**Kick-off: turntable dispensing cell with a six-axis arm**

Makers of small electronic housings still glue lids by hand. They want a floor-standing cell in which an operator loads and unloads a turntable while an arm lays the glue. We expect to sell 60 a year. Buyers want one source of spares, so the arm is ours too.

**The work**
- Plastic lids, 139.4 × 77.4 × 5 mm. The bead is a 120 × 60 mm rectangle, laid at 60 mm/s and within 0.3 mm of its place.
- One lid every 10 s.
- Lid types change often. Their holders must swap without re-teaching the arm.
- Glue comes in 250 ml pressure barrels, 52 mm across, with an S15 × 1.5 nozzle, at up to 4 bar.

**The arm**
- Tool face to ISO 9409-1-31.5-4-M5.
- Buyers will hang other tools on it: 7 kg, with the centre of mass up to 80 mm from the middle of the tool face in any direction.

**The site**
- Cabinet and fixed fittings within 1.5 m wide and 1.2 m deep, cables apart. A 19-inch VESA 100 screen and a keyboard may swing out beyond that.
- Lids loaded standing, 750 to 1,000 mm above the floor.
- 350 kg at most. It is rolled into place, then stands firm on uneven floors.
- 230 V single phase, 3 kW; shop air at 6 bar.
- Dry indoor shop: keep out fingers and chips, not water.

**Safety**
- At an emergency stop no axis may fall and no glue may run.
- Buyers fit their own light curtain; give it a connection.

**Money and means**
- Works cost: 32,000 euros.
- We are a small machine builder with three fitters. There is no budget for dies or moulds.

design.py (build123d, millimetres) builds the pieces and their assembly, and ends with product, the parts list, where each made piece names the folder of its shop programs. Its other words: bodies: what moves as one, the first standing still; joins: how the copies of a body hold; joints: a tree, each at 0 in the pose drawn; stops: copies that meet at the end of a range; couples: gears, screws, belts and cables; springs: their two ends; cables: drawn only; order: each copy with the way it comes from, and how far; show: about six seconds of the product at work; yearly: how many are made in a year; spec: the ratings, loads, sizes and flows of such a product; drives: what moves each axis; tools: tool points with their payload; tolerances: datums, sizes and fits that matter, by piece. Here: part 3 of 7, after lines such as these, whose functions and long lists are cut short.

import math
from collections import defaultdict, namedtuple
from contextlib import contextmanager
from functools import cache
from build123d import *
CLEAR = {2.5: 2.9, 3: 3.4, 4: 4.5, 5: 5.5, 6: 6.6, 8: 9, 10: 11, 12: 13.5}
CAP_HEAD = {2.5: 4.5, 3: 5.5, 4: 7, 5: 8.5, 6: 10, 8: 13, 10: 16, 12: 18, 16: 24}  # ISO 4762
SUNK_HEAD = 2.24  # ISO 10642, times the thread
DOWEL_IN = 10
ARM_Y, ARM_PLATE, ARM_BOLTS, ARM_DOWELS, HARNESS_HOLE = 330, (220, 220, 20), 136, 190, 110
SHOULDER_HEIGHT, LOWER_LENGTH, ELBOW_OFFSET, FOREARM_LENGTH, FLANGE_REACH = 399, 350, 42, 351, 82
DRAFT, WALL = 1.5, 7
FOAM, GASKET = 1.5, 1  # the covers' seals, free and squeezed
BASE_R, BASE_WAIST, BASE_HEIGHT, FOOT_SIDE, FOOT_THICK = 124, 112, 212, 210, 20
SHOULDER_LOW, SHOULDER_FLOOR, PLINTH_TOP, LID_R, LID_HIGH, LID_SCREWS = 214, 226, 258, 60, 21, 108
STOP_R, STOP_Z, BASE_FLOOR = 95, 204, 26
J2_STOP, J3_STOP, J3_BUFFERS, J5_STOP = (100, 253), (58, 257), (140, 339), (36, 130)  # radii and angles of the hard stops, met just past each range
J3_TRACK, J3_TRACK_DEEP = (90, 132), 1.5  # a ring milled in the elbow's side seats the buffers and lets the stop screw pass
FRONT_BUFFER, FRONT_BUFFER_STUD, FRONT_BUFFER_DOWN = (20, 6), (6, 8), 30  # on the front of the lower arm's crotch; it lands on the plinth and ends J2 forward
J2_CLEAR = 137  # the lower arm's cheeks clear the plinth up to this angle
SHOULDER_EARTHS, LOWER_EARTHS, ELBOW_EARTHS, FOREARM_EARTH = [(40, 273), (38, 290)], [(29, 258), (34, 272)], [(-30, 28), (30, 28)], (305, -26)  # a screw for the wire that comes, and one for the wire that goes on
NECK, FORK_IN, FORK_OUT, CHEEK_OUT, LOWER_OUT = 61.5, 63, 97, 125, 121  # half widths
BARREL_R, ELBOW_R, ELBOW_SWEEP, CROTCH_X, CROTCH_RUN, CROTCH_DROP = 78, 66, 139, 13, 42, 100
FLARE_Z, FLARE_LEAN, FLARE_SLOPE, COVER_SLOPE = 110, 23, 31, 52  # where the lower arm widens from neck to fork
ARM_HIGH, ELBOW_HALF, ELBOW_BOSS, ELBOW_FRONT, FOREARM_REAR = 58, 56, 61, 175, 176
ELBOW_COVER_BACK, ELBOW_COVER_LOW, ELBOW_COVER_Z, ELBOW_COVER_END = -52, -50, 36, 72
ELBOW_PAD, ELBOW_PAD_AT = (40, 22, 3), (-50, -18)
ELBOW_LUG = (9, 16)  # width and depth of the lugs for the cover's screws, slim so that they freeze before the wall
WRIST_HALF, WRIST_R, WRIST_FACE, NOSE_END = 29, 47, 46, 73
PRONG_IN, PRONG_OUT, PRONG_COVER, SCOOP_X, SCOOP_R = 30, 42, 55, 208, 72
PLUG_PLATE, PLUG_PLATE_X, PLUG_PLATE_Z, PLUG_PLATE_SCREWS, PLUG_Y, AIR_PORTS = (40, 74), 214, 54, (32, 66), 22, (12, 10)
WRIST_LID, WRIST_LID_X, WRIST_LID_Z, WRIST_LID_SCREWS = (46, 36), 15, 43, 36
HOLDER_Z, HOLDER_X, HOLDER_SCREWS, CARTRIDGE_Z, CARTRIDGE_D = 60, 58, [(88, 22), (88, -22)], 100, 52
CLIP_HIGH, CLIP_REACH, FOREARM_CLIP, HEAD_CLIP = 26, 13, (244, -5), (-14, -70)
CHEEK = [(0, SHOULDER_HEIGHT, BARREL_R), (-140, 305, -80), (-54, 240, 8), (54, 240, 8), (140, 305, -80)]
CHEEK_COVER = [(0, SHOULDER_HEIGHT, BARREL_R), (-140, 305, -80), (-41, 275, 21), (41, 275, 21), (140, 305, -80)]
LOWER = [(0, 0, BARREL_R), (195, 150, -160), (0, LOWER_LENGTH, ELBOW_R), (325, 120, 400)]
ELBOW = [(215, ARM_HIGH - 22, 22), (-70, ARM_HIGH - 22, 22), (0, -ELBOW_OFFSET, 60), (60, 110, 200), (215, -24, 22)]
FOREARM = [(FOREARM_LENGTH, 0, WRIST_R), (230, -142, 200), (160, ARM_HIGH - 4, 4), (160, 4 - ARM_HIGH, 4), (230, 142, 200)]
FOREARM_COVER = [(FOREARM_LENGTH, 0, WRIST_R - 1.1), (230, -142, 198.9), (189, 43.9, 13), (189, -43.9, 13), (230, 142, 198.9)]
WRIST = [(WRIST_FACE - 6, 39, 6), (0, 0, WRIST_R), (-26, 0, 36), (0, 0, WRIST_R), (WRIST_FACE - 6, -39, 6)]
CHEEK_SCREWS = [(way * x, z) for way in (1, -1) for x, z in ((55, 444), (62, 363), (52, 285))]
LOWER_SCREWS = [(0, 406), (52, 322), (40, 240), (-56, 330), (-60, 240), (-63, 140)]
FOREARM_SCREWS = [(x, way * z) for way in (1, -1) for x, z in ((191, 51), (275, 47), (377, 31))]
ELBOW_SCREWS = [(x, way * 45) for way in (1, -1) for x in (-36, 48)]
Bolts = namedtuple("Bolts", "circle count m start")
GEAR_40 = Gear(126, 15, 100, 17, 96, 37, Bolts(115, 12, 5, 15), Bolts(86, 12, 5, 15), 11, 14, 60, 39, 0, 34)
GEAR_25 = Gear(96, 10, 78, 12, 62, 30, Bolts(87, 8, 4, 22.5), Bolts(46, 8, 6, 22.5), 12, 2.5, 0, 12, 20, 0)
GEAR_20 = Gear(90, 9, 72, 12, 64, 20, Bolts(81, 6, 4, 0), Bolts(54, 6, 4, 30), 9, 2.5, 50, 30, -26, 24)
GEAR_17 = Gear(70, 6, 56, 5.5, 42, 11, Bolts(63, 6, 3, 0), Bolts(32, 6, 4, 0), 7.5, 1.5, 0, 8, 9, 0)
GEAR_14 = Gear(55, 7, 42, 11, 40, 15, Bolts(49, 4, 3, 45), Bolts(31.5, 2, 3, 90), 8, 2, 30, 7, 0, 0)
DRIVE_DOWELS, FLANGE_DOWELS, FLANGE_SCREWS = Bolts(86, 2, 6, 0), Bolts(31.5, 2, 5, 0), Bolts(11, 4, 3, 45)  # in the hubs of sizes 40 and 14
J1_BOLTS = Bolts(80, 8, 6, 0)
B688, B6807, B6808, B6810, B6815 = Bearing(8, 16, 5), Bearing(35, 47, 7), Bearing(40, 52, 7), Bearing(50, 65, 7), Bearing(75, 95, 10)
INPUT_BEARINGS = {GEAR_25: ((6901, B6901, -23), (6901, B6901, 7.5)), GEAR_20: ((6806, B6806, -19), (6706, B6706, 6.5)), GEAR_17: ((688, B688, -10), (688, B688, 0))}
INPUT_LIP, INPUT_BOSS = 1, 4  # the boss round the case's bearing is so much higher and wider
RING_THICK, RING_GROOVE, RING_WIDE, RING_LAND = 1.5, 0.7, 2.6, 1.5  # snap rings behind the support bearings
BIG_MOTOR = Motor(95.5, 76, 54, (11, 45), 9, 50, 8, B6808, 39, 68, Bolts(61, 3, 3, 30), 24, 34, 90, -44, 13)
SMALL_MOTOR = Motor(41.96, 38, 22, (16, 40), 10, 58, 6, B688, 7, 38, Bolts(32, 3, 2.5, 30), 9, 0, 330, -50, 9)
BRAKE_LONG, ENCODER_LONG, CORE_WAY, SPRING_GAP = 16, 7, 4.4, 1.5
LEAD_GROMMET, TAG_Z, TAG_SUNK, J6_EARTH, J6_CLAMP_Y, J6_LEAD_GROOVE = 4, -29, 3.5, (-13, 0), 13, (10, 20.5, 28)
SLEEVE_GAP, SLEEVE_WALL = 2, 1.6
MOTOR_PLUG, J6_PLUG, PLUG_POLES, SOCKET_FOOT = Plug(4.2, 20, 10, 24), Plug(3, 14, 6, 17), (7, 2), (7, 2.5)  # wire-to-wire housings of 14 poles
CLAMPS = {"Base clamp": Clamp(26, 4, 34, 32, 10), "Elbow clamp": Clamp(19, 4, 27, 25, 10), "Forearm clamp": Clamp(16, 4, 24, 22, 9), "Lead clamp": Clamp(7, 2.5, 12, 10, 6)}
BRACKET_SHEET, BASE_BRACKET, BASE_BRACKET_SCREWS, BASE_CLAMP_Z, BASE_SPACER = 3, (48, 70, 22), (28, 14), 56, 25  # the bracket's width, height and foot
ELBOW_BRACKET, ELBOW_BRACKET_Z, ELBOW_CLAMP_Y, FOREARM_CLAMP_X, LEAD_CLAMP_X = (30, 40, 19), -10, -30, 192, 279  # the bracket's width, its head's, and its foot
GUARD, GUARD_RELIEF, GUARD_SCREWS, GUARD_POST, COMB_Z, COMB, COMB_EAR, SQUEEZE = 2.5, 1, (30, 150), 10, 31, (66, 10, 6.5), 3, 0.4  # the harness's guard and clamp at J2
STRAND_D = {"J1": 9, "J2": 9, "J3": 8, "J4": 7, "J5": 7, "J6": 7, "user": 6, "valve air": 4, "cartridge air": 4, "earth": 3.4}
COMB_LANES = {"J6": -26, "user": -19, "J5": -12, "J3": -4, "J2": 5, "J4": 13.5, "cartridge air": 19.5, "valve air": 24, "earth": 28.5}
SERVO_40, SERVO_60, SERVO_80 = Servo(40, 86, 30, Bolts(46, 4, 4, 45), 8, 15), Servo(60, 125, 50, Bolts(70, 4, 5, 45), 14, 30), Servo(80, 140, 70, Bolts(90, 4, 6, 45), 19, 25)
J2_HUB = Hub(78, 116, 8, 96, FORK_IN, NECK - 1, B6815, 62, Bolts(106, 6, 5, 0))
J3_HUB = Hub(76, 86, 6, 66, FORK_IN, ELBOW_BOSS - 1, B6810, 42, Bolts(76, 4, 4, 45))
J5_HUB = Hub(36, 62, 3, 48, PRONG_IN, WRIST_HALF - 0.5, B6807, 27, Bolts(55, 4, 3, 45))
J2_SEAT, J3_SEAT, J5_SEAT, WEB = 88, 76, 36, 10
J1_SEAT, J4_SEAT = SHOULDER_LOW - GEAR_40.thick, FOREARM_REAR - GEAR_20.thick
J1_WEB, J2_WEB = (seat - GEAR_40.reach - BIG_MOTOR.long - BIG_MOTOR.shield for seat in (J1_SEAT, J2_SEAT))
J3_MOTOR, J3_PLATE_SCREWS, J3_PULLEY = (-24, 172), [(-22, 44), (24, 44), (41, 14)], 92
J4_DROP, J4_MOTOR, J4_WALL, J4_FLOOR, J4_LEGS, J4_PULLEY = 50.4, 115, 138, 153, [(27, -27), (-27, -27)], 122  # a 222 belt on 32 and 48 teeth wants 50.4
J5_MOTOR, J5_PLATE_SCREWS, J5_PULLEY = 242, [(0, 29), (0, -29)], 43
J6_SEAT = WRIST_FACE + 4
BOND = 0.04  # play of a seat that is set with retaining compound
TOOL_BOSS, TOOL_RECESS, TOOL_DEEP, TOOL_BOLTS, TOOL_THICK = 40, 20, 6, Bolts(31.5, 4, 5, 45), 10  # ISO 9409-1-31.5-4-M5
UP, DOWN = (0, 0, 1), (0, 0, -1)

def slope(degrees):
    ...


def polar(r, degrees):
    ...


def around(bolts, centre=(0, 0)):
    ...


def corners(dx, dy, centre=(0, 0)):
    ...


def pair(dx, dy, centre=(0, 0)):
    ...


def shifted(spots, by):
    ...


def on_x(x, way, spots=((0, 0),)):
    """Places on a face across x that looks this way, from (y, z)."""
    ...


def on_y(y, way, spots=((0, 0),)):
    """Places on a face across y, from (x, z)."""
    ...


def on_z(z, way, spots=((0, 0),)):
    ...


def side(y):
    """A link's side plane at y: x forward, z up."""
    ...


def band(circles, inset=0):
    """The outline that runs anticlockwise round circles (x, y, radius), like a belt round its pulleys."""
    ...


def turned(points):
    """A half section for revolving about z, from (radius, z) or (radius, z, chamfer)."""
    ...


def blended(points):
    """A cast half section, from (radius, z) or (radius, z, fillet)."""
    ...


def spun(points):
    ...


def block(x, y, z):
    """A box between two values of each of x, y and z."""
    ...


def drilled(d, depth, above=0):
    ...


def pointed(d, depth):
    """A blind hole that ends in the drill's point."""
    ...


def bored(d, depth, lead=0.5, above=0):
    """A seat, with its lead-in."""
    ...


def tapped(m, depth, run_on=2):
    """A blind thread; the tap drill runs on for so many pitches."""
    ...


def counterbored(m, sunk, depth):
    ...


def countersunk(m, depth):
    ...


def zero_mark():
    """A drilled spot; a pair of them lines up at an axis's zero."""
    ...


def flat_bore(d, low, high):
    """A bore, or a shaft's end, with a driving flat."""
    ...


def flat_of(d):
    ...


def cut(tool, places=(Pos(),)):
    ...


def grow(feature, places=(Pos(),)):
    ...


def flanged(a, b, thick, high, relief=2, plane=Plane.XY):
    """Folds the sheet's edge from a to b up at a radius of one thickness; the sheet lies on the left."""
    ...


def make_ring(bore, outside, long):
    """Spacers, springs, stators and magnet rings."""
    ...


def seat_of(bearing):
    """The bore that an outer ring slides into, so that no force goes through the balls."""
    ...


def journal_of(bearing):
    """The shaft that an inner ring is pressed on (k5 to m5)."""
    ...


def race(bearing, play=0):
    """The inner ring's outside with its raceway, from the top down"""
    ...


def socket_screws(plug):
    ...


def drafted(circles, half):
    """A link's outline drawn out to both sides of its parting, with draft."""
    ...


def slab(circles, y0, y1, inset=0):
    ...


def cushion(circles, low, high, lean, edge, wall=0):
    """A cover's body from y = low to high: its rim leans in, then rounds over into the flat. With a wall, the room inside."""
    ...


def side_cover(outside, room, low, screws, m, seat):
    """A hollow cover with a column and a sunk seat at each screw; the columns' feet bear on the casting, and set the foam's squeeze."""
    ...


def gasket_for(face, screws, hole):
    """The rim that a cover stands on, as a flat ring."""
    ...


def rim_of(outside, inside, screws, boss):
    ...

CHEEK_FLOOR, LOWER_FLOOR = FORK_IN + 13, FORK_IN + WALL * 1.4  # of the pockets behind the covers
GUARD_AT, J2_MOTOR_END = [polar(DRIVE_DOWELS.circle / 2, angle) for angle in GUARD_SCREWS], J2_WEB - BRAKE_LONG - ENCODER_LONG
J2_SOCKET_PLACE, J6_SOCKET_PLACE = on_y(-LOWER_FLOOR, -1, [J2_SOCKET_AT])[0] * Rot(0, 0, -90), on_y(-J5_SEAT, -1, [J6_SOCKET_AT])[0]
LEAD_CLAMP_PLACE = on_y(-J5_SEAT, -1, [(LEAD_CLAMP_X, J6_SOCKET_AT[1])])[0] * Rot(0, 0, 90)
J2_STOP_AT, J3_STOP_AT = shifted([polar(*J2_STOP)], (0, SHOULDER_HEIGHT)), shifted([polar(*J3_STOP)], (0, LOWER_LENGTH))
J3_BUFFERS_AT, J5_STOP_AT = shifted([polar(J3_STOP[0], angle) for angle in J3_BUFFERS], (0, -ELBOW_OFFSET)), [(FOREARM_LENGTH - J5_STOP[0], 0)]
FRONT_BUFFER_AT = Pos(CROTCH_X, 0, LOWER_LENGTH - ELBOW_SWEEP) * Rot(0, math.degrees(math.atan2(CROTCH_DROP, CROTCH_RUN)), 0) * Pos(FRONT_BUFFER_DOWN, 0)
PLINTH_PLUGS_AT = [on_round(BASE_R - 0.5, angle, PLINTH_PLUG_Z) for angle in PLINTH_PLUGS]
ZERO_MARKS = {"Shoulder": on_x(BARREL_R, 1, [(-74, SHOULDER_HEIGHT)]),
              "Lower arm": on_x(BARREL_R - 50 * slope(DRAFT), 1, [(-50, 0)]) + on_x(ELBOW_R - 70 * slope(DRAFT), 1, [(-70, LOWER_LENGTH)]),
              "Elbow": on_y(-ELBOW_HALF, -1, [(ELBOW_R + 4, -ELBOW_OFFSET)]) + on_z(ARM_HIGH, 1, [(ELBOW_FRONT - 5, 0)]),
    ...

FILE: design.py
def make_arm_plate():
    thick = ARM_PLATE[2]
    with BuildPart() as plate:
        with BuildSketch():
            RectangleRounded(*ARM_PLATE[:2], 12)
            Circle(HARNESS_HOLE / 2, mode=Mode.SUBTRACT)
        extrude(amount=thick)
        cut(drilled(CLEAR[12], thick), on_z(thick, 1, corners(ARM_BOLTS, ARM_BOLTS)))
        cut(drilled(8, thick), on_z(thick, 1, pair(0, ARM_DOWELS)))
    return plate.part


@cache
def make_stop_buffer(over, outside, long):
    """Stretched over a stop screw's head or shank."""
    return make_ring(over - 0.4, outside, long)


def make_front_buffer():
    (d, high), (m, long) = FRONT_BUFFER, FRONT_BUFFER_STUD
    with BuildPart() as buffer:
        revolve(turned([(0, -long), (m / 2, -long, 0.5), (m / 2, 0), (d / 2, 0), (d / 2, high, 1), (0, high)]), Axis.Z)
    return buffer.part


def crown():
    """The plinth of the shoulder, domed up to its lid."""
    low, top, rim = SHOULDER_LOW, PLINTH_TOP, BASE_R + 0.5
    with BuildPart() as plinth:
        with BuildSketch(Plane.XZ) as half:
            with BuildLine():
                dome = ThreePointArc((rim + 1, top - 22), (95, top - 7), (LID_R + 1, top))
                Polyline(dome @ 1, (0, top), (0, low), (rim, low), dome @ 0)
            make_face()
            fillet(half.vertices().sort_by(Axis.X)[-1], 12)
        revolve(axis=Axis.Z)
    return plinth.part


@cache
def shoulder_skin():
    lean = 90 * slope(DRAFT)
    with BuildPart() as skin:
        for way in (1, -1):
            add(slab(CHEEK, way * FORK_IN, way * FORK_OUT))
        fillet([e for f in skin.faces().filter_by(Plane.XZ) if abs(f.center().Y) < FORK_OUT - 5 for e in f.edges()], 6)
        with BuildSketch():
            Polygon(*[(x, way * y) for way in (1, -1) for x, y in ((90 * way, FORK_IN + 0.2 + lean), (0, FORK_IN + 0.2), (-90 * way, FORK_IN + 0.2 + lean))], align=None)
        extrude(amount=SHOULDER_HEIGHT + 2 * BARREL_R, mode=Mode.SUBTRACT)
        add(crown())
        with BuildSketch(Plane.YZ.offset(BASE_R - 20)):  # calibration mark
            with Locations((0, SHOULDER_LOW + 11)):
                RectangleRounded(16, 20, 4)
        extrude(amount=26, taper=2 * DRAFT)
    return skin.part

def shoulder_room():
    """The plinth's chamber, the pockets behind the cheek covers, and the cable ways between them."""
    with BuildPart() as room:
        for way, seat, bore in ((1, J2_SEAT, GEAR_40.pilot), (-1, J2_HUB.seat, J2_HUB.pilot)):
            add(slab(CHEEK_COVER, way * CHEEK_FLOOR, way * FORK_OUT, WALL))
            cut(drilled(13, 30), on_y(way * FORK_OUT, way, CHEEK_SCREWS))
            cut(drilled(GEAR_40.flange + 2, 20), on_y(way * seat, way, [(0, SHOULDER_HEIGHT)]))
            grow(drilled(bore - 6, 40), on_y(way * FORK_OUT, way, [(0, SHOULDER_HEIGHT)]))
            add(block((-30, 30), (way * CHEEK_FLOOR, way * (FORK_OUT - 5)), (SHOULDER_FLOOR + 4, 275)))
        cut(drilled(32, 20), on_y(J2_SEAT, 1, J2_STOP_AT))  # boss of the stop
        with BuildSketch(Plane.YZ):  # eases the harness's bend
            Polygon((-CHEEK_FLOOR, PLINTH_TOP - 2), (-CHEEK_FLOOR, PLINTH_TOP - 16), (14 - CHEEK_FLOOR, PLINTH_TOP - 16), align=None)
        extrude(amount=30, both=True)
        revolve(blended([(0, SHOULDER_FLOOR), (106, SHOULDER_FLOOR, 4), (106, PLINTH_TOP - 22, 4), (80, PLINTH_TOP - 13, 30), (LID_R, PLINTH_TOP - 10), (0, PLINTH_TOP - 10)]), Axis.Z)
        grow(drilled(96, PLINTH_TOP - SHOULDER_FLOOR), on_z(PLINTH_TOP, 1))
        cut(drilled(11, 12), on_z(PLINTH_TOP - 2, 1, around(Bolts(LID_SCREWS, 4, 3, 45))))
        cut(drilled(20, 24), on_z(PLINTH_TOP - 10, 1, [(STOP_R, 0)]))
        grow(drilled(36, 20), on_z(SHOULDER_FLOOR + 1, 1))
    return room.part


@cache
def shoulder_casting():
    with BuildPart() as shoulder:
        add(shoulder_skin())
        cut(shoulder_room())
    return shoulder.part


def make_shoulder():
    axis = [(0, SHOULDER_HEIGHT)]
    with BuildPart() as shoulder:
        add(shoulder_casting())
        cut(bored(GEAR_40.spigot, 4), on_z(SHOULDER_LOW, -1))
        cut(drilled(CLEAR[J1_BOLTS.m], SHOULDER_FLOOR - SHOULDER_LOW), on_z(SHOULDER_LOW, -1, around(J1_BOLTS)))
        cut(tapped(8, 14), on_z(SHOULDER_LOW, -1, [(STOP_R, 0)]))
        cut(tapped(3, 8), on_z(PLINTH_TOP, 1, around(Bolts(LID_SCREWS, 4, 3, 45))))
        cut(bored(GEAR_40.pilot, 30), on_y(J2_SEAT, 1, axis))
        cut(tapped(5, 14), on_y(J2_SEAT, 1, around(GEAR_40.bolts, axis[0])))
        cut(bored(J2_HUB.pilot, 20), on_y(-J2_HUB.seat, -1, axis))
        cut(tapped(5, 9.5), on_y(-J2_HUB.seat, -1, around(J2_HUB.bolts, axis[0])))
        cut(drilled(16, 30), on_y(J2_SEAT, 1, J2_STOP_AT))
        cut(tapped(5, 9), on_y(-CHEEK_FLOOR, -1, SHOULDER_EARTHS))
        for way in (1, -1):
            cut(tapped(4, 11), on_y(way * FORK_OUT, way, CHEEK_SCREWS))
        cut(tapped(5, 13), PLINTH_PLUGS_AT)
        cut(spun([(0, 2), (SUNK_HEAD * 2.5 + 2, 2), (0, -SUNK_HEAD * 2.5)]), PLINTH_PLUGS_AT)
        cut(zero_mark(), ZERO_MARKS["Shoulder"])
    return shoulder.part


def make_shoulder_lid():
    with BuildPart() as lid:
        revolve(turned([(0, 0), (LID_R, 0), (LID_R, 5, 1), (50, 7), (42, LID_HIGH - 2, 3), (18, LID_HIGH), (0, LID_HIGH)]), Axis.Z)
        revolve(turned([(0, 0), (48, 0), (47, 6), (40, LID_HIGH - 5), (18, LID_HIGH - 3), (0, LID_HIGH - 3)]), Axis.Z, mode=Mode.SUBTRACT)
        cut(counterbored(3, 10, 14), on_z(14, 1, around(Bolts(LID_SCREWS, 4, 3, 45))))
    return lid.part


@cache
def make_cheek_cover():
    low = FORK_OUT + GASKET
    return side_cover(cushion(CHEEK_COVER, low, CHEEK_OUT, 5, 7), cushion(CHEEK_COVER, low, CHEEK_OUT, 5, 7, 3), low, CHEEK_SCREWS, 4, 10)


@cache
def make_cheek_gasket():
    return gasket_for(rim_of(band(CHEEK_COVER), band(CHEEK_COVER, WALL), CHEEK_SCREWS, 13), CHEEK_SCREWS, CAP_HEAD[4])


def flare(wall=0):
    """All within the lower arm's front outline: the neck, the slope, the fork and its covers."""
    neck, drop = NECK - wall, wall * slope(45 - FLARE_SLOPE / 2)
    fork = drop + (FORK_OUT + GASKET - neck) * slope(FLARE_SLOPE)
    right = [(neck, -250), (neck, drop), (FORK_OUT + GASKET, fork), (CHEEK_OUT, fork + (CHEEK_OUT - FORK_OUT - GASKET) * slope(COVER_SLOPE)), (CHEEK_OUT, 450)]
    with BuildPart() as room:
        with BuildSketch(Plane.YZ) as front:
            Polygon(*right, *[(-y, z) for y, z in right[::-1]], align=None)
            fillet(front.vertices().filter_by(lambda v: abs(abs(v.X) - neck) < 0.01 and v.Y > -1), 14 + wall)
        extrude(amount=300, both=True)
    return room.part.moved(Pos(0, 0, FLARE_Z) * Rot(0, -FLARE_LEAN, 0))


@cache
def lower_blank():
    with BuildPart() as blank:
        add(drafted(LOWER, FORK_OUT))
        add(flare(), mode=Mode.INTERSECT)
        outside = blank.faces().filter_by(lambda f: abs(f.normal_at().Y) < 0.05)
        shoulders = blank.faces().filter_by(lambda f: abs(f.normal_at().Y) > 0.05 and abs(f.center().Y) < FORK_OUT - 1)
        fillet([e for f in shoulders for e in f.edges() if any(e in g.edges() for g in outside)], 8)
    return blank.part


def lower_gap(wall=0):
    """The room between the lower arm's cheeks, in which the elbow swings."""
    floor, nose = LOWER_LENGTH - ELBOW_SWEEP - wall, CROTCH_X - wall
    with BuildPart() as gap:
        with BuildSketch(side(0)) as outline:
            Polygon((-100, floor), (nose, floor), (nose + CROTCH_RUN, floor - CROTCH_DROP), (100, floor - CROTCH_DROP), (100, 440), (-100, 440), align=None)
            fillet(outline.vertices().sort_by_distance((nose, floor))[0], 15 - wall)
        extrude(amount=FORK_IN + wall * 1.4, both=True)
    return gap.part


def lower_room():
    rim = WALL + FORK_OUT * slope(DRAFT) - 2
    elbow, (x, z) = [(0, LOWER_LENGTH)], J3_MOTOR
    with BuildPart() as room:
        add(slab(LOWER, -FORK_OUT, FORK_OUT, rim))
        add(flare(WALL), mode=Mode.INTERSECT)
        cut(lower_gap(WALL))
        cut(block((-100, 100), (FORK_IN + 2, LOWER_FLOOR), (60, 260)))  # shelf of the J3 motor
        cut(block((x - 40, x + 50), (FORK_IN + 4, J3_SEAT), (z + 5, z + 54)))
        add(slab([(x + 24, z - 25, 8), (x + 14, z + 15, 18), (x - 24, z + 25, 8), (x - 24, z - 25, 8)], FORK_IN - 5, FORK_OUT))
        add(block((x - 32, x + 32), (FORK_IN + 2, FORK_OUT), (z - 33, z + 33)))
        cut(drilled(2 * BARREL_R, WEB - 4), on_y(J2_WEB - 2, 1))  # web of the J2 motor
        cut(drilled(94, WEB), on_y(J2_WEB, 1))
        grow(drilled(72, 2 * WEB), on_y(J2_WEB + 2, 1))
        for way, barrel, bore in ((1, GEAR_40.hub, GEAR_25.pilot), (-1, B6815.outside, J3_HUB.pilot)):
            cut(drilled(112, 8), on_y(way * (NECK - 3.5), way))
            grow(drilled(barrel - 6, 16), on_y(way * (NECK + 1), way))
            cut(drilled(GEAR_25.flange + 2, 8), on_y(way * J3_SEAT, way, elbow))
            grow(drilled(bore - 6, 20), on_y(way * (J3_SEAT + 1), way, elbow))
            cut(drilled(13, 26), on_y(way * FORK_OUT, way, LOWER_SCREWS))
    return room.part


@cache
def lower_casting():
    with BuildPart() as arm:
        add(lower_blank())
        cut(lower_gap())
        cut(crown().moved(Rot(0, -J2_CLEAR, 0) * Pos(0, 0, -SHOULDER_HEIGHT)))  # eases the cheeks' inner edges round the plinth
        cut(lower_room())
    return arm.part


def make_lower_arm():
    elbow = (0, LOWER_LENGTH)
    with BuildPart() as arm:
        add(lower_casting())
        cut(bored(GEAR_40.hub, 14), on_y(NECK, 1))
        cut(bored(seat_of(B6815), 14), on_y(-NECK, -1))
        cut(drilled(CLEAR[5], WEB), on_y(J2_WEB, 1, around(GEAR_40.hub_bolts)))
        cut(drilled(DRIVE_DOWELS.m, WEB), on_y(J2_WEB, 1, around(DRIVE_DOWELS)))
        cut(bored(GEAR_25.pilot, 16), on_y(J3_SEAT, 1, [elbow]))
        cut(drilled(4, 14), on_y(J3_SEAT, 1, around(GEAR_25.bolts, elbow)))
        cut(bored(J3_HUB.pilot, 16), on_y(-J3_SEAT, -1, [elbow]))
        cut(drilled(4, 14), on_y(-J3_SEAT, -1, around(J3_HUB.bolts, elbow)))
        cut(tapped(5, 8), on_y(J3_SEAT, 1, shifted(J3_PLATE_SCREWS, J3_MOTOR)))
        cut(drilled(10, 12), on_y(LOWER_FLOOR, 1, J3_STOP_AT))
        cut(drilled(FRONT_BUFFER_STUD[0], WEB), [FRONT_BUFFER_AT])
        cut(drilled(5, 12), on_y(-LOWER_FLOOR, -1, LOWER_EARTHS))
        cut(tapped(3, 7), [J2_SOCKET_PLACE * Pos(*spot) for spot in socket_screws(MOTOR_PLUG)])
        cut(drilled(4, WEB), on_y(J2_WEB, 1, GUARD_AT))
        for way in (1, -1):
            cut(tapped(4, 11), on_y(way * FORK_OUT, way, LOWER_SCREWS))
        cut(zero_mark(), ZERO_MARKS["Lower arm"])
    return arm.part


LOWER_RIM = [(x, z, r - FORK_OUT * slope(DRAFT)) for x, z, r in LOWER]


@cache
def make_belt_cover():
    low = FORK_OUT + GASKET
    return side_cover(cushion(LOWER_RIM, low, LOWER_OUT, 4, 7) & flare(), cushion(LOWER_RIM, low, LOWER_OUT, 4, 7, 3) & flare(3), low, LOWER_SCREWS, 4, 10)


def make_cable_cover():
    with BuildPart() as cover:
        add(make_belt_cover())
        mirror(about=Plane.XZ, mode=Mode.REPLACE)
    return cover.part


@cache
def make_lower_gasket():
    outside, inside = (side(FORK_OUT).to_local_coords(side(FORK_OUT) * band(LOWER_RIM, inset) & flare(inset)).face() for inset in (0, 5))
    return gasket_for(rim_of(outside, inside, LOWER_SCREWS, 13), LOWER_SCREWS, CAP_HEAD[4])


def elbow_body(wall=0):
    with BuildPart() as body:
        add(drafted([(x, z, r - wall) for x, z, r in ELBOW], ELBOW_HALF - wall))
        fillet([e for f in body.faces().filter_by(Plane.XZ) for e in f.edges()], 17 - wall)
    return body.part


@cache
def elbow_blank():
    """The elbow with its cover on."""
    with BuildPart() as blank:
        add(elbow_body())
        split(bisect_by=Plane.YZ.offset(ELBOW_FRONT), keep=Keep.BOTTOM)
        for way in (1, -1):
            grow(spun([(0, 0), (42, 0), (45, -6), (45, -20), (0, -20)]), on_y(way * ELBOW_BOSS, way, [(0, -ELBOW_OFFSET)]))
    return blank.part


def elbow_cover_zone(gap=0):
    return block((-120, ELBOW_COVER_END - gap), (-70, 70), (ELBOW_COVER_Z, 90)) + block((-120, ELBOW_COVER_BACK - gap), (-70, 70), (ELBOW_COVER_LOW + gap, 90))


def elbow_room():
    axis = [(0, -ELBOW_OFFSET)]
    seat = J3_SEAT - GEAR_25.reach
    with BuildPart() as room:
        add(elbow_body(6))
        split(bisect_by=Plane.YZ.offset(J4_WALL), keep=Keep.BOTTOM)
        cut(drilled(78, 16), on_y(seat - 9, -1, axis))
        cut(drilled(80, 6), on_y(2 - ELBOW_HALF + 6, 1, axis))
        cut(block((ELBOW_COVER_END + 6, 100), (-32, 32), (44, 60)))
        with BuildSketch(Plane.XY.offset(ELBOW_COVER_Z)):
            with Locations(*[(x, math.copysign(ELBOW_HALF, y)) for x, y in ELBOW_SCREWS]):
                SlotCenterToCenter(2 * (ELBOW_HALF - ELBOW_SCREWS[0][1]), ELBOW_LUG[0], rotation=90)
        extrude(amount=-ELBOW_LUG[1], mode=Mode.SUBTRACT)
        cut(drilled(14, 16 + J3_TRACK_DEEP), on_y(ELBOW_HALF, 1, J3_BUFFERS_AT))
        grow(drilled(B6810.outside - 6, 18), on_y(-ELBOW_BOSS - 1, -1, axis))
        grow(drilled(GEAR_25.hub - 6, ELBOW_BOSS - seat - 2), on_y(ELBOW_BOSS + 1, 1, axis))
        grow(drilled(94, ELBOW_FRONT - J4_FLOOR - 2), on_x(ELBOW_FRONT, 1))
        grow(drilled(36, 40), on_x(ELBOW_FRONT, 1))
    return room.part


def holder_pad():
    with BuildPart() as pad:
        add(block((ELBOW_COVER_END + 4, 102), (-33, 33), (ARM_HIGH - 4, HOLDER_Z)))
    return pad.part


@cache
def elbow_casting():
    with BuildPart() as elbow:
        add(elbow_blank())
        cut(elbow_cover_zone())
        add(holder_pad())
        cut(elbow_room())
    return elbow.part


def make_elbow():
    axis, seat = (0, -ELBOW_OFFSET), J3_SEAT - GEAR_25.reach
    with BuildPart() as elbow:
        add(elbow_casting())
        cut(bored(GEAR_25.hub, ELBOW_BOSS - seat), on_y(ELBOW_BOSS, 1, [axis]))
        cut(drilled(CLEAR[6], 9), on_y(seat, 1, around(GEAR_25.hub_bolts, axis)))
        cut(bored(seat_of(B6810), 16), on_y(-ELBOW_BOSS, -1, [axis]))
        cut(bored(100, 7), on_x(ELBOW_FRONT, 1))  # shaft seal
        cut(drilled(94, ELBOW_FRONT - J4_FLOOR), on_x(ELBOW_FRONT, 1))
        cut(bored(GEAR_20.hub, J4_FLOOR - J4_SEAT + GEAR_20.reach), on_x(J4_FLOOR, 1))
        cut(drilled(CLEAR[4], 20), [at * Pos(*p) for at in on_x(J4_FLOOR, 1) for p in around(GEAR_20.hub_bolts)])
        cut(drilled(46, 20), on_x(J4_FLOOR, 1))  # the reducer comes out with its pulley on
        cut(drilled(4, 20), on_x(J4_FLOOR, 1, J4_LEGS))
        cut(tapped(4, 10), on_z(ELBOW_COVER_Z, 1, ELBOW_SCREWS))
        cut(tapped(5, 10), on_z(HOLDER_Z, 1, HOLDER_SCREWS))
        cut(drilled(J3_TRACK[1], J3_TRACK_DEEP) - drilled(J3_TRACK[0], J3_TRACK_DEEP), on_y(ELBOW_HALF, 1, [axis]))
        cut(tapped(6, 12), on_y(ELBOW_HALF - J3_TRACK_DEEP, 1, J3_BUFFERS_AT))
        cut(drilled(5, J4_FLOOR - J4_WALL), on_x(J4_FLOOR, 1, ELBOW_EARTHS))
        cut(zero_mark(), ZERO_MARKS["Elbow"])
    return elbow.part


def make_elbow_cover():
    with BuildPart() as cover:
        add(elbow_body())
        add(elbow_cover_zone(0.4), mode=Mode.INTERSECT)
        with BuildSketch(Plane.XY.offset(ARM_HIGH - 2)):
            with Locations(ELBOW_PAD_AT):
                SlotOverall(*ELBOW_PAD[:2])
        extrude(amount=ELBOW_PAD[2] + 2, taper=20)
        cut(elbow_body(3).cut(*[at * drilled(13, 30) for at in on_z(ELBOW_COVER_Z + 29, 1, ELBOW_SCREWS)]))
        cut(counterbored(4, 30, 40), on_z(ELBOW_COVER_Z + 38, 1, ELBOW_SCREWS))
        cut(drilled(6, 20), on_x(-100, -1, [(0, ELBOW_COVER_Z)]))  # for the cartridge's air tube
    return cover.part


def forearm_gap():
    """The scoop between the forearm's prongs, in which the wrist swings."""
    with BuildPart() as gap:
        with BuildSketch(side(0)):
            with Locations((SCOOP_X, 0)):
                Rectangle(FOREARM_LENGTH + 70 - SCOOP_X, 140, align=(Align.MIN, Align.CENTER))
                Circle(SCOOP_R, mode=Mode.SUBTRACT)
        extrude(amount=PRONG_IN, both=True)
    return gap.part


@cache
def forearm_blank():
    with BuildPart() as blank:
        add(drafted(FOREARM, PRONG_OUT))
        split(bisect_by=Plane.YZ.offset(FOREARM_REAR))
    return blank.part


def forearm_tray():
    """The outline of the shallow pocket behind each cover."""
    with BuildSketch() as tray:
        add(band(FOREARM_COVER, 4.5))
        with Locations((FOREARM_REAR, 0)):
            Rectangle(22, 140, mode=Mode.SUBTRACT)
        with Locations(*FOREARM_SCREWS):
            Circle(4.5, mode=Mode.SUBTRACT)
        offset(amount=-3.5)
        offset(amount=3.5)
    return tray.sketch.face()


def forearm_room():
    with BuildPart() as room:
        with BuildSketch(side(PRONG_IN - 1)) as outline:
            with Locations((SCOOP_X, 0)):
                Circle(SCOOP_R - 5)
            with Locations((FOREARM_REAR + 11, 0)):
                Rectangle(120, 88, align=(Align.MIN, Align.CENTER), mode=Mode.INTERSECT)
            fillet(outline.vertices(), 6)
        extrude(amount=PRONG_IN - 1 + PRONG_OUT)
        add(block((J5_MOTOR - 23, J5_MOTOR + 23), (0, PRONG_OUT), (-22, 22)))
        grow(drilled(28, 14), on_x(FOREARM_REAR, -1))
        with BuildSketch(Plane.XY.offset(40)):
            with Locations((PLUG_PLATE_X, 0)):
                RectangleRounded(PLUG_PLATE[0] - 18, PLUG_PLATE[1] - 14, 4)
        extrude(amount=20)
    return room.part


@cache
def forearm_casting():
    with BuildPart() as forearm:
        add(forearm_blank())
        cut(forearm_gap())
        cut(forearm_room())
    return forearm.part


def make_forearm():
    wrist = (FOREARM_LENGTH, 0)
    with BuildPart() as forearm:
        add(forearm_casting())
        for way, bore, bolts in ((1, GEAR_17.pilot, GEAR_17.bolts), (-1, J5_HUB.pilot, J5_HUB.bolts)):
            cut(Solid.extrude(side(way * J5_SEAT) * forearm_tray(), (0, way * 10, 0)))
            cut(bored(bore, 7), on_y(way * J5_SEAT, way, [wrist]))
            cut(drilled(3, 7), on_y(way * J5_SEAT, way, around(bolts, wrist)))
            cut(tapped(3, 7), on_y(way * PRONG_OUT, way, FOREARM_SCREWS))
        cut(drilled(4, 8), on_y(J5_SEAT, 1, shifted(J5_PLATE_SCREWS, (J5_MOTOR, 0))))
        cut(bored(GEAR_20.spigot, 4), on_x(FOREARM_REAR, -1))
        cut(tapped(4, 8.5), [at * Pos(*p) for at in on_x(FOREARM_REAR, -1) for p in around(GEAR_20.bolts)])
        with BuildSketch(Plane.XY.offset(PLUG_PLATE_Z)):
            with Locations((PLUG_PLATE_X, 0)):
                RectangleRounded(PLUG_PLATE[0] + 1, PLUG_PLATE[1] + 1, 4.5)
            with Locations((FOREARM_CLIP[0] - 6, FOREARM_CLIP[1] - CLIP_REACH / 2)):  # seat of the hose clip
                RectangleRounded(23, CLIP_REACH + 11, 4.5)
        extrude(amount=10, mode=Mode.SUBTRACT)
        cut(tapped(3, 6), on_z(PLUG_PLATE_Z, 1, corners(*PLUG_PLATE_SCREWS, (PLUG_PLATE_X, 0))))
        cut(tapped(4, 6), on_z(PLUG_PLATE_Z, 1, shifted([FOREARM_CLIP], (0, -CLIP_REACH))))
        cut(drilled(5, 7), on_y(-J5_SEAT, -1, [*J5_STOP_AT, FOREARM_EARTH]))
        cut(drilled(4, 8), on_y(J5_SEAT, 1, pair(0, CLAMPS["Forearm clamp"].pitch, (FOREARM_CLAMP_X, 0))))
        cut(tapped(3, 7), [J6_SOCKET_PLACE * Pos(*spot) for spot in socket_screws(J6_PLUG)])
        cut(drilled(CLAMPS["Lead clamp"].m, 7), [LEAD_CLAMP_PLACE * Pos(*spot) for spot in pair(CLAMPS["Lead clamp"].pitch, 0)])
        cut(zero_mark(), ZERO_MARKS["Forearm"])
    return forearm.part


@cache
def make_forearm_cover():
    low = PRONG_OUT + GASKET
    return side_cover(cushion(FOREARM_COVER, low, PRONG_COVER, 1.5, 5), cushion(FOREARM_COVER, low, PRONG_COVER, 1.5, 5, 2.5), low, FOREARM_SCREWS, 3, 5)


@cache
def make_forearm_gasket():
    return gasket_for((band(FOREARM_COVER) - forearm_tray()).face(), FOREARM_SCREWS, CAP_HEAD[3])


def make_plug_plate():
    with BuildPart() as plate:
        with BuildSketch():
            RectangleRounded(*PLUG_PLATE, 4)
        extrude(amount=3)
        cut(drilled(CLEAR[3], 3), on_z(3, 1, corners(*PLUG_PLATE_SCREWS)))
        cut(drilled(12, 3), on_z(3, 1, pair(0, 2 * PLUG_Y)))
        cut(drilled(5, 3), on_z(3, 1, corners(*AIR_PORTS)))
    return plate.part


def make_wrist():  # milled from the solid in lots of this size
    seat = J5_SEAT - GEAR_17.reach
    with BuildPart() as wrist:
        extrude(side(0) * band(WRIST), amount=WRIST_HALF, both=True)
        fillet([e for f in wrist.faces().filter_by(Plane.XZ) for e in f.edges()], 2)
        with BuildSketch(Plane.XY.offset(WRIST_R)):  # inspection opening
            with Locations((WRIST_LID_X, 0)):
                RectangleRounded(24, 25, 5.5)
        extrude(amount=-34, mode=Mode.SUBTRACT)
        cut(bored(42, WRIST_FACE + 44), on_x(WRIST_FACE, 1))
        cut(drilled(J6_LEAD_GROOVE[0], J6_LEAD_GROOVE[2]), on_x(WRIST_FACE, 1, [(-J6_LEAD_GROOVE[1], 0)]))  # the J6 lead lies here while its drive goes in
        cut(bored(seat_of(B6807), 8), on_y(-WRIST_HALF, -1))
        cut(drilled(44, WRIST_HALF + seat - 3.5), on_y(-WRIST_HALF, -1))
        cut(bored(GEAR_17.hub, WRIST_HALF - seat), on_y(WRIST_HALF, 1))
        cut(countersunk(4, 5), on_y(seat - 3.5, -1, around(GEAR_17.hub_bolts)))
        cut(tapped(3, 9), [at * Pos(*p) for at in on_x(WRIST_FACE, 1) for p in around(GEAR_14.bolts)])
        with BuildSketch(Plane.XY.offset(WRIST_LID_Z)):
            with Locations((WRIST_LID_X, 0)):
                RectangleRounded(WRIST_LID[0] + 1, WRIST_LID[1] + 1, 5.5)
        extrude(amount=10, mode=Mode.SUBTRACT)
        cut(tapped(3, 7), on_z(WRIST_LID_Z, 1, pair(WRIST_LID_SCREWS, 0, (WRIST_LID_X, 0))))
        with BuildSketch(side(-WRIST_HALF)):  # track of the stop screw
            SlotArc(Edge.make_circle(J5_STOP[0], start_angle=180 - J5_STOP[1], end_angle=180 + J5_STOP[1]), 6.5)
        extrude(amount=-4, mode=Mode.SUBTRACT)
        cut(zero_mark(), ZERO_MARKS["Wrist"])
    return wrist.part


def make_wrist_lid():
    with BuildPart() as lid:
        with BuildSketch():
            RectangleRounded(*WRIST_LID, 5)
        extrude(amount=5)
        fillet(lid.faces().sort_by(Axis.Z)[-1].edges(), 1.5)
        cut(counterbored(3, 2, 5), on_z(5, 1, pair(WRIST_LID_SCREWS, 0)))
    return lid.part


def make_nose_cap():  # without a bulge, so that it passes between the prongs at the ends of J5
    long, flanges = NOSE_END - WRIST_FACE, J6_SEAT + GEAR_14.thick - WRIST_FACE
    with BuildPart() as cap:
        revolve(turned([(27.6, 0.2), (WRIST_HALF, 0.2), (WRIST_HALF, long, 1), (21.2, long, 0.3), (21.2, flanges, 0.5), (27.6, flanges)]), Axis.Z)
        cut(drilled(CLEAR[3], long - flanges), on_z(long, 1, around(GEAR_14.bolts)))
        cut(zero_mark(), ZERO_MARKS["Nose cap"])
    return cap.part


def make_tool_flange():
    """ISO 9409-1-31.5-4-M5; its face is z = 0. Six screws, a dowel and a diamond pin hold it on the hub; both end short of the face, so that a tool can bring a pin of its own."""
    with BuildPart() as flange:
        revolve(turned([(0, -TOOL_THICK), (TOOL_BOSS / 2 - 0.01, -TOOL_THICK, 0.3), (TOOL_BOSS / 2 - 0.01, 0, 0.5), (TOOL_RECESS / 2, 0, 0.5), (TOOL_RECESS / 2, -TOOL_DEEP), (0, -TOOL_DEEP)]), Axis.Z)
        cut(drilled(5, TOOL_THICK), on_z(0, 1, around(TOOL_BOLTS) + around(FLANGE_DOWELS)))
        cut(counterbored(3, 4, TOOL_THICK), on_z(0, 1, around(GEAR_14.hub_bolts)))
        cut(countersunk(3, TOOL_THICK), on_z(-TOOL_DEEP, 1, around(FLANGE_SCREWS)))
        cut(zero_mark(), ZERO_MARKS["Tool flange"])
    return flange.part


# ================================================================ the arm's drives
# A reducer's z = 0 is the face of its flange toward the hub; a motor's z = 0 is its front face.


def race_of(gear):
    """Radius and height of the crossed rollers' track, and the depth of its vee."""
    return 0.45 * gear.pilot, -gear.pilot_long / 2, gear.pilot / 50


def ring_holes(bolts, z, way):
    return on_z(z, way, around(bolts))


def lip_of(bearing):
    """The bore of a shoulder that touches the outer ring only."""
    return bearing.outside - 0.24 * (bearing.outside - bearing.bore)


def boss_top(gear):
    _, bearing, z = INPUT_BEARINGS[gear][1]
    return z + bearing.wide + INPUT_LIP


@cache
def make_reducer_case(gear):
    """Flange, outer ring of the crossed roller bearing, and lip seal."""
    r, z, vee = race_of(gear)
    top, lid = gear.thick, gear.thick - gear.back
    eye = gear.bore / 2 - SLEEVE_GAP if gear.bore else gear.shaft / 2 + 0.7
    back = [(gear.spigot / 2 - 0.02, top), (gear.spigot / 2 - 0.02, top + 3, 0.5), (eye, top + 3)] if gear.spigot else [(eye, top)]
    with BuildPart() as case:
        revolve(turned([(r, -gear.pilot_long), (gear.pilot / 2 - 0.02, -gear.pilot_long, 0.5), (gear.pilot / 2 - 0.02, 0), (gear.flange / 2, 0), (gear.flange / 2, top, 0.5), *back, (eye, lid), (r, lid),
                        (r, z + vee), (r - vee, z), (r, z - vee)]), Axis.Z)
        cut(drilled(CLEAR[gear.bolts.m], top), ring_holes(gear.bolts, top, 1))
        if gear == GEAR_40:
            cut(drilled(J1_BOLTS.m, 10), ring_holes(J1_BOLTS, top, 1))
        if gear in INPUT_BEARINGS:  # the seat of a hollow shaft's bearing leaves a collar for the sleeve
            _, bearing, low = INPUT_BEARINGS[gear][1]
            inside, high = gear.bore - 1 if gear.bore else 1, boss_top(gear)
            grow(make_ring(lip_of(bearing), bearing.outside + INPUT_BOSS, high - low), [Pos(0, 0, low)])
            cut(make_ring(inside, seat_of(bearing), bearing.wide), [Pos(0, 0, low)])
            cut(make_ring(inside, lip_of(bearing), 0.3 if gear.bore else INPUT_LIP), [Pos(0, 0, low + bearing.wide)])
    return case.part


@cache
def make_reducer_hub(gear):
    """Hub, inner ring of the crossed roller bearing, and the flexspline's cup."""
    r, z, vee = race_of(gear)
    r, face, neck, lid = r - 0.1, -gear.reach, -gear.pilot_long - 0.5, gear.thick - gear.back - 0.5
    floor, eye = min(face + gear.grip + 1, z + vee), {GEAR_40: 30, GEAR_20: 15.1, GEAR_14: 0}.get(gear, 4)
    with BuildPart() as hub:
        revolve(turned([(eye, face), (gear.hub / 2 - 0.02, face, 0.5), (gear.hub / 2 - 0.02, neck), (r, neck), (r, z - vee), (r - vee, z), (r, z + vee), (r, lid), (r - 1, lid), (r - 1, z + vee + 0.5),
                        (r - vee - 1, z + vee + 0.5), (r - vee - 1, floor), (eye, floor)]), Axis.Z)
        cut(drilled(gear.hub_bolts.m, gear.grip), hub_holes(gear))
        if gear == GEAR_40:
            cut(drilled(DRIVE_DOWELS.m, DOWEL_IN + 1), ring_holes(DRIVE_DOWELS, face, -1))
        if gear == GEAR_14:
            cut(drilled(FLANGE_DOWELS.m, 6.5), ring_holes(FLANGE_DOWELS, face, -1))
        if gear in INPUT_BEARINGS:
            (_, bearing, low), (_, other, high) = INPUT_BEARINGS[gear]
            for d, end in ((lip_of(bearing), face), (seat_of(bearing), low), (other.outside + INPUT_BOSS + 6, high - 3.5)):
                cut(drilled(d, lid - end), [Pos(0, 0, lid)])
    return hub.part


def hub_holes(gear):
    return on_z(-gear.reach, -1, [(x, -y) for x, y in around(gear.hub_bolts)] + (around(FLANGE_SCREWS) if gear == GEAR_14 else []))

@cache
def make_wave_generator(gear):
    """The cam with its flexible bearing, on its own shaft or on a hub for the motor's."""
    r, z, vee = race_of(gear)
    low, high = z + vee + 1, gear.thick - gear.back - 0.5
    with BuildPart() as cam:
        add(drilled(2 * r - 2.4, high - low).moved(Pos(0, 0, high)))
        if gear in INPUT_BEARINGS:  # dished round the case's boss, with a shoulder for each inner ring
            (_, first, foot), (_, second, seat) = INPUT_BEARINGS[gear]
            grow(drilled(second.outside + INPUT_BOSS + 5, 2.5), [Pos(0, 0, seat - 0.5)])
            cut(drilled(second.outside + INPUT_BOSS + 1, 10), [Pos(0, 0, seat + 9.5)])
            grow(drilled(2 * race(first)[0][0] - 0.4, seat - 1 - foot - first.wide), [Pos(0, 0, seat - 1)])
            grow(drilled(2 * race(second)[0][0] - 0.4, 1), [Pos(0, 0, seat)])
            start, end = (foot, boss_top(gear)) if gear.stub > 0 else (-gear.reach - 12, seat + second.wide)
            grow(drilled(gear.shaft, end - start), [Pos(0, 0, end)])
            add(flat_bore(gear.shaft, end, gear.thick + gear.stub) if gear.stub > 0 else flat_bore(gear.shaft, gear.stub - gear.reach, start))
        elif gear == GEAR_40:
            add(drilled(gear.shaft + 9, low + gear.reach - 8).moved(Pos(0, 0, low)))
            cut(flat_bore(gear.shaft + BOND, -gear.reach, BIG_MOTOR.reach - gear.reach))
        else:
            cut(flat_bore(gear.shaft + BOND, low, high))
        if gear.bore:
            cut(drilled(gear.bore, 100, 50))
    return cam.part


def rear_of(motor):
    return -motor.long - motor.shield


def lead_slot(motor, end, high, low):
    """A slot from the housing's rear face to this centre, between two heights over the axis."""
    with BuildSketch(side(high)) as slot:
        with Locations((0, end - 15)):
            SlotCenterToCenter(30, motor.slot, rotation=90)
    return Solid.extrude(slot.sketch.face(), (0, low - high, 0))


TAG_PLACE = on_y(BIG_MOTOR.outside / 2 - TAG_SUNK, 1, [(0, TAG_Z)])[0]


@cache
def make_lead_grommet():
    """The shield shuts it in its slot, and squeezes it on the lead."""
    low = BIG_MOTOR.stator / 2
    with BuildPart() as grommet:
        add(lead_slot(BIG_MOTOR, BIG_MOTOR.exit, low + LEAD_GROMMET, low))
        split(bisect_by=Plane.XY.offset(-BIG_MOTOR.long))
        cut(drilled(STRAND_D["J1"], LEAD_GROMMET), on_y(low, -1, [(0, BIG_MOTOR.exit)]))
    return grommet.part


def core_way(motor):
    """Where the brake's and the encoder's cores pass the shield."""
    return polar(motor.screws.circle / 2, motor.core_angle)


def housing_section(motor):
    seat, eye, outside = seat_of(motor.bearing) / 2, motor.bearing.outside / 2 - 0.12 * (motor.bearing.outside - motor.bearing.bore), motor.outside / 2
    inside = [(motor.stator / 2, -motor.long, 0.5), (motor.stator / 2, -motor.front), (seat, -motor.front, 0.3), (seat, motor.bearing.wide - motor.front), (eye, motor.bearing.wide - motor.front)]
    if motor == BIG_MOTOR:
        return [(eye, 3), (29.98, 3, 0.5), (29.98, 0), (outside, 0, 0.5), (outside, -motor.long, 0.5), *inside]
    pilot, flange = GEAR_14.spigot / 2, WRIST_FACE - J6_SEAT
    return [(eye, -3.2), (pilot, -3.2), (pilot, 0, 0.3), (GEAR_14.flange / 2, 0, 0.3), (GEAR_14.flange / 2, flange, 0.3), (outside, flange), (outside, -motor.long, 0.5), *inside]


@cache
def make_motor_housing():
    with BuildPart() as housing:
        revolve(turned(housing_section(BIG_MOTOR)), Axis.Z)
        cut(drilled(CLEAR[5], BIG_MOTOR.long), ring_holes(GEAR_40.hub_bolts, 0, 1))
        cut(pointed(DRIVE_DOWELS.m, DOWEL_IN + 2.5), ring_holes(DRIVE_DOWELS, 0, 1) + ring_holes(DRIVE_DOWELS, -BIG_MOTOR.long, -1))
        cut(lead_slot(BIG_MOTOR, BIG_MOTOR.exit, BIG_MOTOR.outside / 2, 0))
        cut(lead_slot(BIG_MOTOR, TAG_Z, BIG_MOTOR.outside / 2, BIG_MOTOR.outside / 2 - TAG_SUNK))  # for the earth tag
        cut(drilled(3, 8), [TAG_PLACE])
    return housing.part


def make_j6_housing():
    with BuildPart() as housing:
        revolve(turned(housing_section(SMALL_MOTOR)), Axis.Z)
        cut(drilled(CLEAR[3], 4), ring_holes(GEAR_14.bolts, 0, 1))
        cut(drilled(3, SMALL_MOTOR.front), on_z(0, 1, [J6_EARTH]))
        cut(lead_slot(SMALL_MOTOR, SMALL_MOTOR.exit, SMALL_MOTOR.outside / 2, 0))
    return housing.part


def shield_for(motor):
    """The rear bearing floats in its seat, against a wave washer."""
    bearing, rear, front, spigot = motor.bearing, rear_of(motor), 3 - motor.long, motor.stator - BOND
    seat, eye = seat_of(bearing) / 2, bearing.outside / 2 - 0.12 * (bearing.outside - bearing.bore)
    with BuildPart() as shield:
        revolve(turned([(eye, rear), (motor.outside / 2, rear, 0.5), (motor.outside / 2, -motor.long), (spigot / 2, -motor.long), (spigot / 2, front, 0.5), (seat, front, 0.3),
                        (seat, front - bearing.wide - SPRING_GAP), (eye, front - bearing.wide - SPRING_GAP)]), Axis.Z)
        cut(drilled(motor.screws.m, motor.shield + 3), ring_holes(motor.screws, rear, -1))
        cut(drilled(CORE_WAY, motor.shield + 3), on_z(rear, -1, [core_way(motor)]))
        if motor == BIG_MOTOR:
            cut(drilled(CLEAR[5], motor.shield), ring_holes(GEAR_40.hub_bolts, rear, -1))
            cut(drilled(DRIVE_DOWELS.m, motor.shield), ring_holes(DRIVE_DOWELS, rear, -1))
            cut(drilled(motor.slot, motor.shield), on_z(rear, -1, [(0, (motor.stator + motor.slot) / 2 + LEAD_GROMMET)]))  # the lead lies here while the drive passes its seat
        else:
            cut(drilled(CLAMPS["Lead clamp"].m, motor.shield + 3), on_z(rear, -1, pair(CLAMPS["Lead clamp"].pitch, 0, (0, J6_CLAMP_Y))))
    return shield.part


@cache
def make_end_shield():
    return shield_for(BIG_MOTOR)


def make_j6_shield():
    return shield_for(SMALL_MOTOR)


def core_of(motor):
    """The shaft's middle, which carries the magnets."""
    return motor.bearing.bore + (motor.bearing.outside - motor.bearing.bore) / 4


def shaft_for(motor):
    journal, end, front, back = journal_of(motor.bearing) / 2, motor.end / 2, -motor.front, 3 - motor.long
    tail, bore = rear_of(motor) - BRAKE_LONG - ENCODER_LONG, motor.bore / 2
    core = core_of(motor) / 2
    with BuildPart() as shaft:
        revolve(turned([(bore, motor.reach), (end, motor.reach, 0.3), (end, front + motor.bearing.wide + 1), (journal, front + motor.bearing.wide + 0.5), (journal, front), (core, front), (core, back), (journal, back),
                        (journal, back - motor.bearing.wide - 0.5), (end, back - motor.bearing.wide - 1), (end, tail, 0.3), (bore, tail)]), Axis.Z)
        for z in ((motor.reach, motor.reach - (18 if motor.bore else 8)), (tail, rear_of(motor))):
            cut(block((end - flat_of(motor.end), 30), (-20, 20), z))
    return shaft.part


@cache
def make_motor_shaft():
    return shaft_for(BIG_MOTOR)


def make_j6_shaft():
    return shaft_for(SMALL_MOTOR)


@cache
def make_stator(motor):
    """The laminations, with the potted end turns of the winding, which stand 2 or more clear of the housing."""
    front, back, outside, inside, turns = -motor.winding[0], -motor.winding[1], (motor.stator - BOND) / 2, motor.gap / 2, 4
    with BuildPart() as stator:
        revolve(turned([(inside, front - turns), (inside + 1, front - turns), (inside + 1, front, 1), (outside - 2, front, 1), (outside - 2, front - turns), (outside, front - turns), (outside, back + turns),
                        (outside - 2, back + turns), (outside - 2, back, 1), (inside + 1, back, 1), (inside + 1, back + turns), (inside, back + turns)]), Axis.Z)
        if motor == SMALL_MOTOR:  # notch for the earth lead
            cut(block((outside - 2.6, outside + 1), (-1.2, 1.2), (front + 1, back - 1)), [Rot(0, 0, 135)])
    return stator.part


@cache
def make_rotor(motor):
    bore, outside, front, back = (core_of(motor) + BOND) / 2, motor.gap / 2 - 0.5, -motor.winding[0] - 3, 3 - motor.winding[1]
    with BuildPart() as rotor:
        revolve(turned([(bore, front), (outside, front), (outside, back), (bore, back)]), Axis.Z)
    return rotor.part


def stacked_case(motor, top, long, room):
    eye, inside = motor.end / 2 + 0.5, motor.screws.circle / 2 - 3
    with BuildPart() as case:
        revolve(turned([(eye, top), (motor.brake / 2, top), (motor.brake / 2, top - long, 0.5), (eye, top - long), (eye, top - room[1]), (inside, top - room[1]), (inside, top - room[0]), (eye, top - room[0])]), Axis.Z)
        cut(drilled(CLEAR[motor.screws.m], long), ring_holes(motor.screws, top - long, -1))
    return case.part


def stacked_disc(motor, top, room):
    with BuildPart() as disc:
        add(drilled(motor.screws.circle - 7, room[1] - room[0] - 0.4).moved(Pos(0, 0, top - room[0] - 0.2)))
        cut(flat_bore(motor.end + BOND, top - 20, top))
    return disc.part


@cache
def make_brake(motor):
    with BuildPart() as brake:
        add(stacked_case(motor, rear_of(motor), BRAKE_LONG, (2, 6)))
        cut(drilled(CORE_WAY, BRAKE_LONG), on_z(rear_of(motor), 1, [core_way(motor)]))
    return brake.part


@cache
def make_brake_disc(motor):
    return stacked_disc(motor, rear_of(motor), (2, 6))


@cache
def make_encoder(motor):
    return stacked_case(motor, rear_of(motor) - BRAKE_LONG, ENCODER_LONG, (1, 4.5))


@cache
def make_encoder_disc(motor):
    return stacked_disc(motor, rear_of(motor) - BRAKE_LONG, (1, 4.5))


@cache
def make_servo(servo):
    """Flange, stator, brake and encoder of an AC servo motor, with its socket."""
    side_, long, corner = servo.side, servo.long, servo.side / 5
    with BuildPart() as motor:
        with BuildSketch():
            RectangleRounded(side_, side_, side_ / 12)
        extrude(amount=-side_ / 6)
        for low, high, size in ((-0.6 * long, -side_ / 6, side_ - 1), (-0.82 * long, -0.6 * long, side_), (-long, -0.82 * long, side_ - 4)):
            with BuildSketch(Plane.XY.offset(low)) as body:
                Rectangle(size, size)
                chamfer(body.vertices(), corner * 1.5)
            extrude(amount=high - low)
        add(drilled(servo.pilot - 0.04, 2.5).moved(Pos(0, 0, 2.5)))
        cut(spun([(0, 3), (servo.shaft / 2 + 0.1, 3), (servo.shaft / 2 + 0.1, -12), (side_ / 4 + 0.5, -12), (side_ / 4 + 0.5, -0.55 * long), (servo.shaft / 2 + 0.1, -0.55 * long), (servo.shaft / 2 + 0.1, 8 - long), (0, 8 - long)]))
        cut(drilled(CLEAR[6] if servo == SERVO_80 else servo.bolts.m, side_ / 6), ring_holes(servo.bolts, 0, 1))
        add(block((-side_ / 2 - 2, 3 - side_ / 2), (-6, 6), (-long + 2, -long + 14)))
    return motor.part


@cache
def make_servo_rotor(servo):
    with BuildPart() as rotor:
        revolve(turned([(0, 3), (servo.shaft / 2, 3), (servo.shaft / 2, -12.2), (servo.side / 4, -12.2), (servo.side / 4, 0.2 - 0.55 * servo.long), (servo.shaft / 2, 0.2 - 0.55 * servo.long),
                        (servo.shaft / 2, 9 - servo.long), (0, 9 - servo.long)]), Axis.Z)
        add(flat_bore(servo.shaft, 3, servo.stub))
    return rotor.part


def tip_radius(pulley):
    return pulley.teeth * pulley.pitch / math.tau - 0.12 * pulley.pitch


def set_screw_hole(pulley):
    """Its mouth, and its depth to the bore's flat."""
    return on_x(tip_radius(pulley), 1, [(0, pulley.wide / 2)]), tip_radius(pulley) - pulley.bore / 2 + flat_of(pulley.bore)


@cache
def make_pulley(pulley):
    r, (mouth, deep) = tip_radius(pulley), set_screw_hole(pulley)
    with BuildPart() as wheel:
        with BuildSketch():
            Circle(r)
            with PolarLocations(r - 0.1 * pulley.pitch, pulley.teeth):
                Circle(0.3 * pulley.pitch, mode=Mode.SUBTRACT)
        extrude(amount=pulley.wide)
        if pulley.flanged:
            grow(drilled(2 * r + 4, 0.8), on_z(0.8, 1) + on_z(pulley.wide, 1))
        cut(flat_bore(pulley.bore + 0.02, 0, pulley.wide))
        cut(drilled(3, deep + 0.5, 1), mouth)
    return wheel.part


@cache
def make_belt(small, large, centres):
    """From the large pulley at the origin to the small one on +x."""
    wheels = [(0, 0, tip_radius(large)), (centres, 0, tip_radius(small))]
    with BuildPart() as belt:
        extrude(Pos(0, 0, 1) * (band(wheels, -0.4 * small.pitch) - band(wheels)), amount=small.wide - 2, dir=UP)
    return belt.part


def groove_of(hub):
    """The snap ring's groove, behind the bearing; the J5 bearing has the J6 housing behind it instead."""
    top = hub.shoulder - hub.seat - hub.bearing.wide
    return top - RING_THICK - 0.1, top


def support_hub(hub):
    """Carries the bearing opposite a reducer, and lets the harness through. Its pilot has play, so that it finds the reducer's axis before it is screwed tight."""
    pilot, journal, neck = hub.pilot / 2 - 0.15, journal_of(hub.bearing) / 2, hub.shoulder - hub.seat
    shoulder, (low, top), groove = race(hub.bearing)[0][0] - 0.2, groove_of(hub), hub.bearing.bore / 2 - RING_GROOVE
    end, ring = (top, []) if hub == J5_HUB else (low - RING_LAND, [(journal, top), (groove, top), (groove, low), (journal, low)])
    with BuildPart() as part:
        revolve(turned([(hub.bore / 2, hub.thick, 1), (hub.flange / 2, hub.thick, 0.5), (hub.flange / 2, 0), (pilot, 0), (pilot, hub.inside + 0.5 - hub.seat, 0.5), (shoulder, hub.inside + 0.5 - hub.seat), (shoulder, neck),
                        (journal, neck), *ring, (journal, end, 0.5), (hub.bore / 2, end, 1)]), Axis.Z)
        cut(drilled(CLEAR[hub.bolts.m], hub.thick), ring_holes(hub.bolts, hub.thick, 1))
    return part.part


def make_j2_hub():
    return support_hub(J2_HUB)


def make_j3_hub():
    return support_hub(J3_HUB)


def make_j5_hub():
    return support_hub(J5_HUB)


def make_hub_liner(hub):
    """Keeps the harness off a support hub's bore and edges; its bead sits in the bore's chamfer."""
    low, top = groove_of(hub)
    r, long = hub.bore / 2, hub.thick - (top if hub == J5_HUB else low - RING_LAND)
    with BuildPart() as liner:
        revolve(turned([(r - 1.2, 1, 0.5), (r + 2, 1), (r + 2, 0), (r, 0), (r, 1 - long), (r + 0.6, 0.4 - long), (r, -long), (r - 1.2, -long, 0.5)]), Axis.Z)
    return liner.part


COMB_SPLIT = GUARD + STRAND_D["J2"] / 2


def comb_half(low, high):
    """A bar with a groove for each strand, a little too small for it. z = 0 is the J2 encoder's end; y runs up the arm."""
    with BuildPart() as half:
        with BuildSketch(Plane.XY.offset(low)):
            with Locations((0, COMB_Z)):
                RectangleRounded(*COMB[:2], 2)
        extrude(amount=high - low)
        for name, x in COMB_LANES.items():
            cut(drilled(STRAND_D[name] - SQUEEZE, COMB[1]), on_y(COMB_Z + COMB[1] / 2, 1, [(x, COMB_SPLIT)]))
    return half.part


def comb_ears():
    return [band([(x, y, GUARD_POST / 2), (math.copysign(COMB[0] / 2 + 1, x), COMB_Z, 3)]) for x, y in GUARD_AT]


def make_j2_guard():
    """It covers the end of the J2 motor's shaft, and is the lower half of the harness's clamp; its posts stand on the web."""
    motor, foot = BIG_MOTOR, J2_MOTOR_END - J2_WEB + WEB
    with BuildPart() as guard:
        with BuildSketch():
            add(band([(0, 0, motor.brake / 2), *[(way * (COMB[0] / 2 - 3), COMB_Z - 2, 3) for way in (1, -1)]]))
        extrude(amount=GUARD)
        add(comb_half(0, COMB_SPLIT))
        extrude(comb_ears(), amount=COMB_SPLIT, dir=UP)
        grow(drilled(GUARD_POST, -foot), on_z(0, 1, GUARD_AT))
        cut(drilled(motor.end + 3, GUARD_RELIEF), on_z(0, -1))
        cut(drilled(CAP_HEAD[motor.screws.m] + 1, GUARD), ring_holes(motor.screws, GUARD, 1))
        cut(drilled(CLEAR[4], COMB_SPLIT - foot), on_z(COMB_SPLIT, 1, GUARD_AT))
    return guard.part


def make_j2_clamp():
    with BuildPart() as clamp:
        add(comb_half(COMB_SPLIT, COMB_SPLIT + COMB[2]))
        extrude([Pos(0, 0, COMB_SPLIT) * ear for ear in comb_ears()], amount=COMB_EAR, dir=UP)
        cut(counterbored(4, COMB[2] - COMB_EAR, COMB[2]), on_z(COMB_SPLIT + COMB[2], 1, GUARD_AT))
    return clamp.part


J3_HUB_SCREWS, ELBOW_BOSS_IN = sorted(around(GEAR_25.hub_bolts), key=lambda spot: spot[1]), J3_SEAT - GEAR_25.reach - 9
ELBOW_BRACKET_AT = [(x, ELBOW_BRACKET_Z - z) for x, z in J3_HUB_SCREWS[:2]]


def make_elbow_bracket():
    """Its foot lies under the two lowest screws of the J3 reducer's hub; its head carries the harness's clamp."""
    (wide, head, foot), reach = ELBOW_BRACKET, ELBOW_BOSS_IN - ELBOW_CLAMP_Y
    with BuildPart() as bracket:
        with BuildSketch():
            Rectangle(wide, reach, align=(Align.CENTER, Align.MIN))
            with Locations((0, reach)):
                RectangleRounded(head, 14, 3)
        extrude(amount=BRACKET_SHEET)
        flanged((-wide / 2, 0), (wide / 2, 0), BRACKET_SHEET, foot, 0)
        cut(drilled(CLEAR[6], BRACKET_SHEET), on_y(0, -1, ELBOW_BRACKET_AT))
        cut(drilled(4, BRACKET_SHEET), on_z(BRACKET_SHEET, 1, pair(CLAMPS["Elbow clamp"].pitch, 0, (0, reach))))
    return bracket.part


def sleeve_for(gear, long):
    """Keeps the harness off the spinning shaft; it sits tight in the reducer's case, and its bead snaps in behind."""
    r = gear.bore / 2 - SLEEVE_GAP
    with BuildPart() as sleeve:
        revolve(turned([(r - SLEEVE_WALL, 2, 0.5), (r + 2, 2), (r + 2, 0), (r + 0.03, 0), (r + 0.03, -3 - gear.back), (r + 0.35, -3 - gear.back), (r + 0.35, -3.5 - gear.back), (r, -5.5 - gear.back), (r, -long, 0.3), (r - SLEEVE_WALL, -long, 0.3)]), Axis.Z)
    return sleeve.part


def make_j1_sleeve():
    return sleeve_for(GEAR_40, SHOULDER_LOW + 3 - J1_WEB + BRAKE_LONG + ENCODER_LONG + 1)
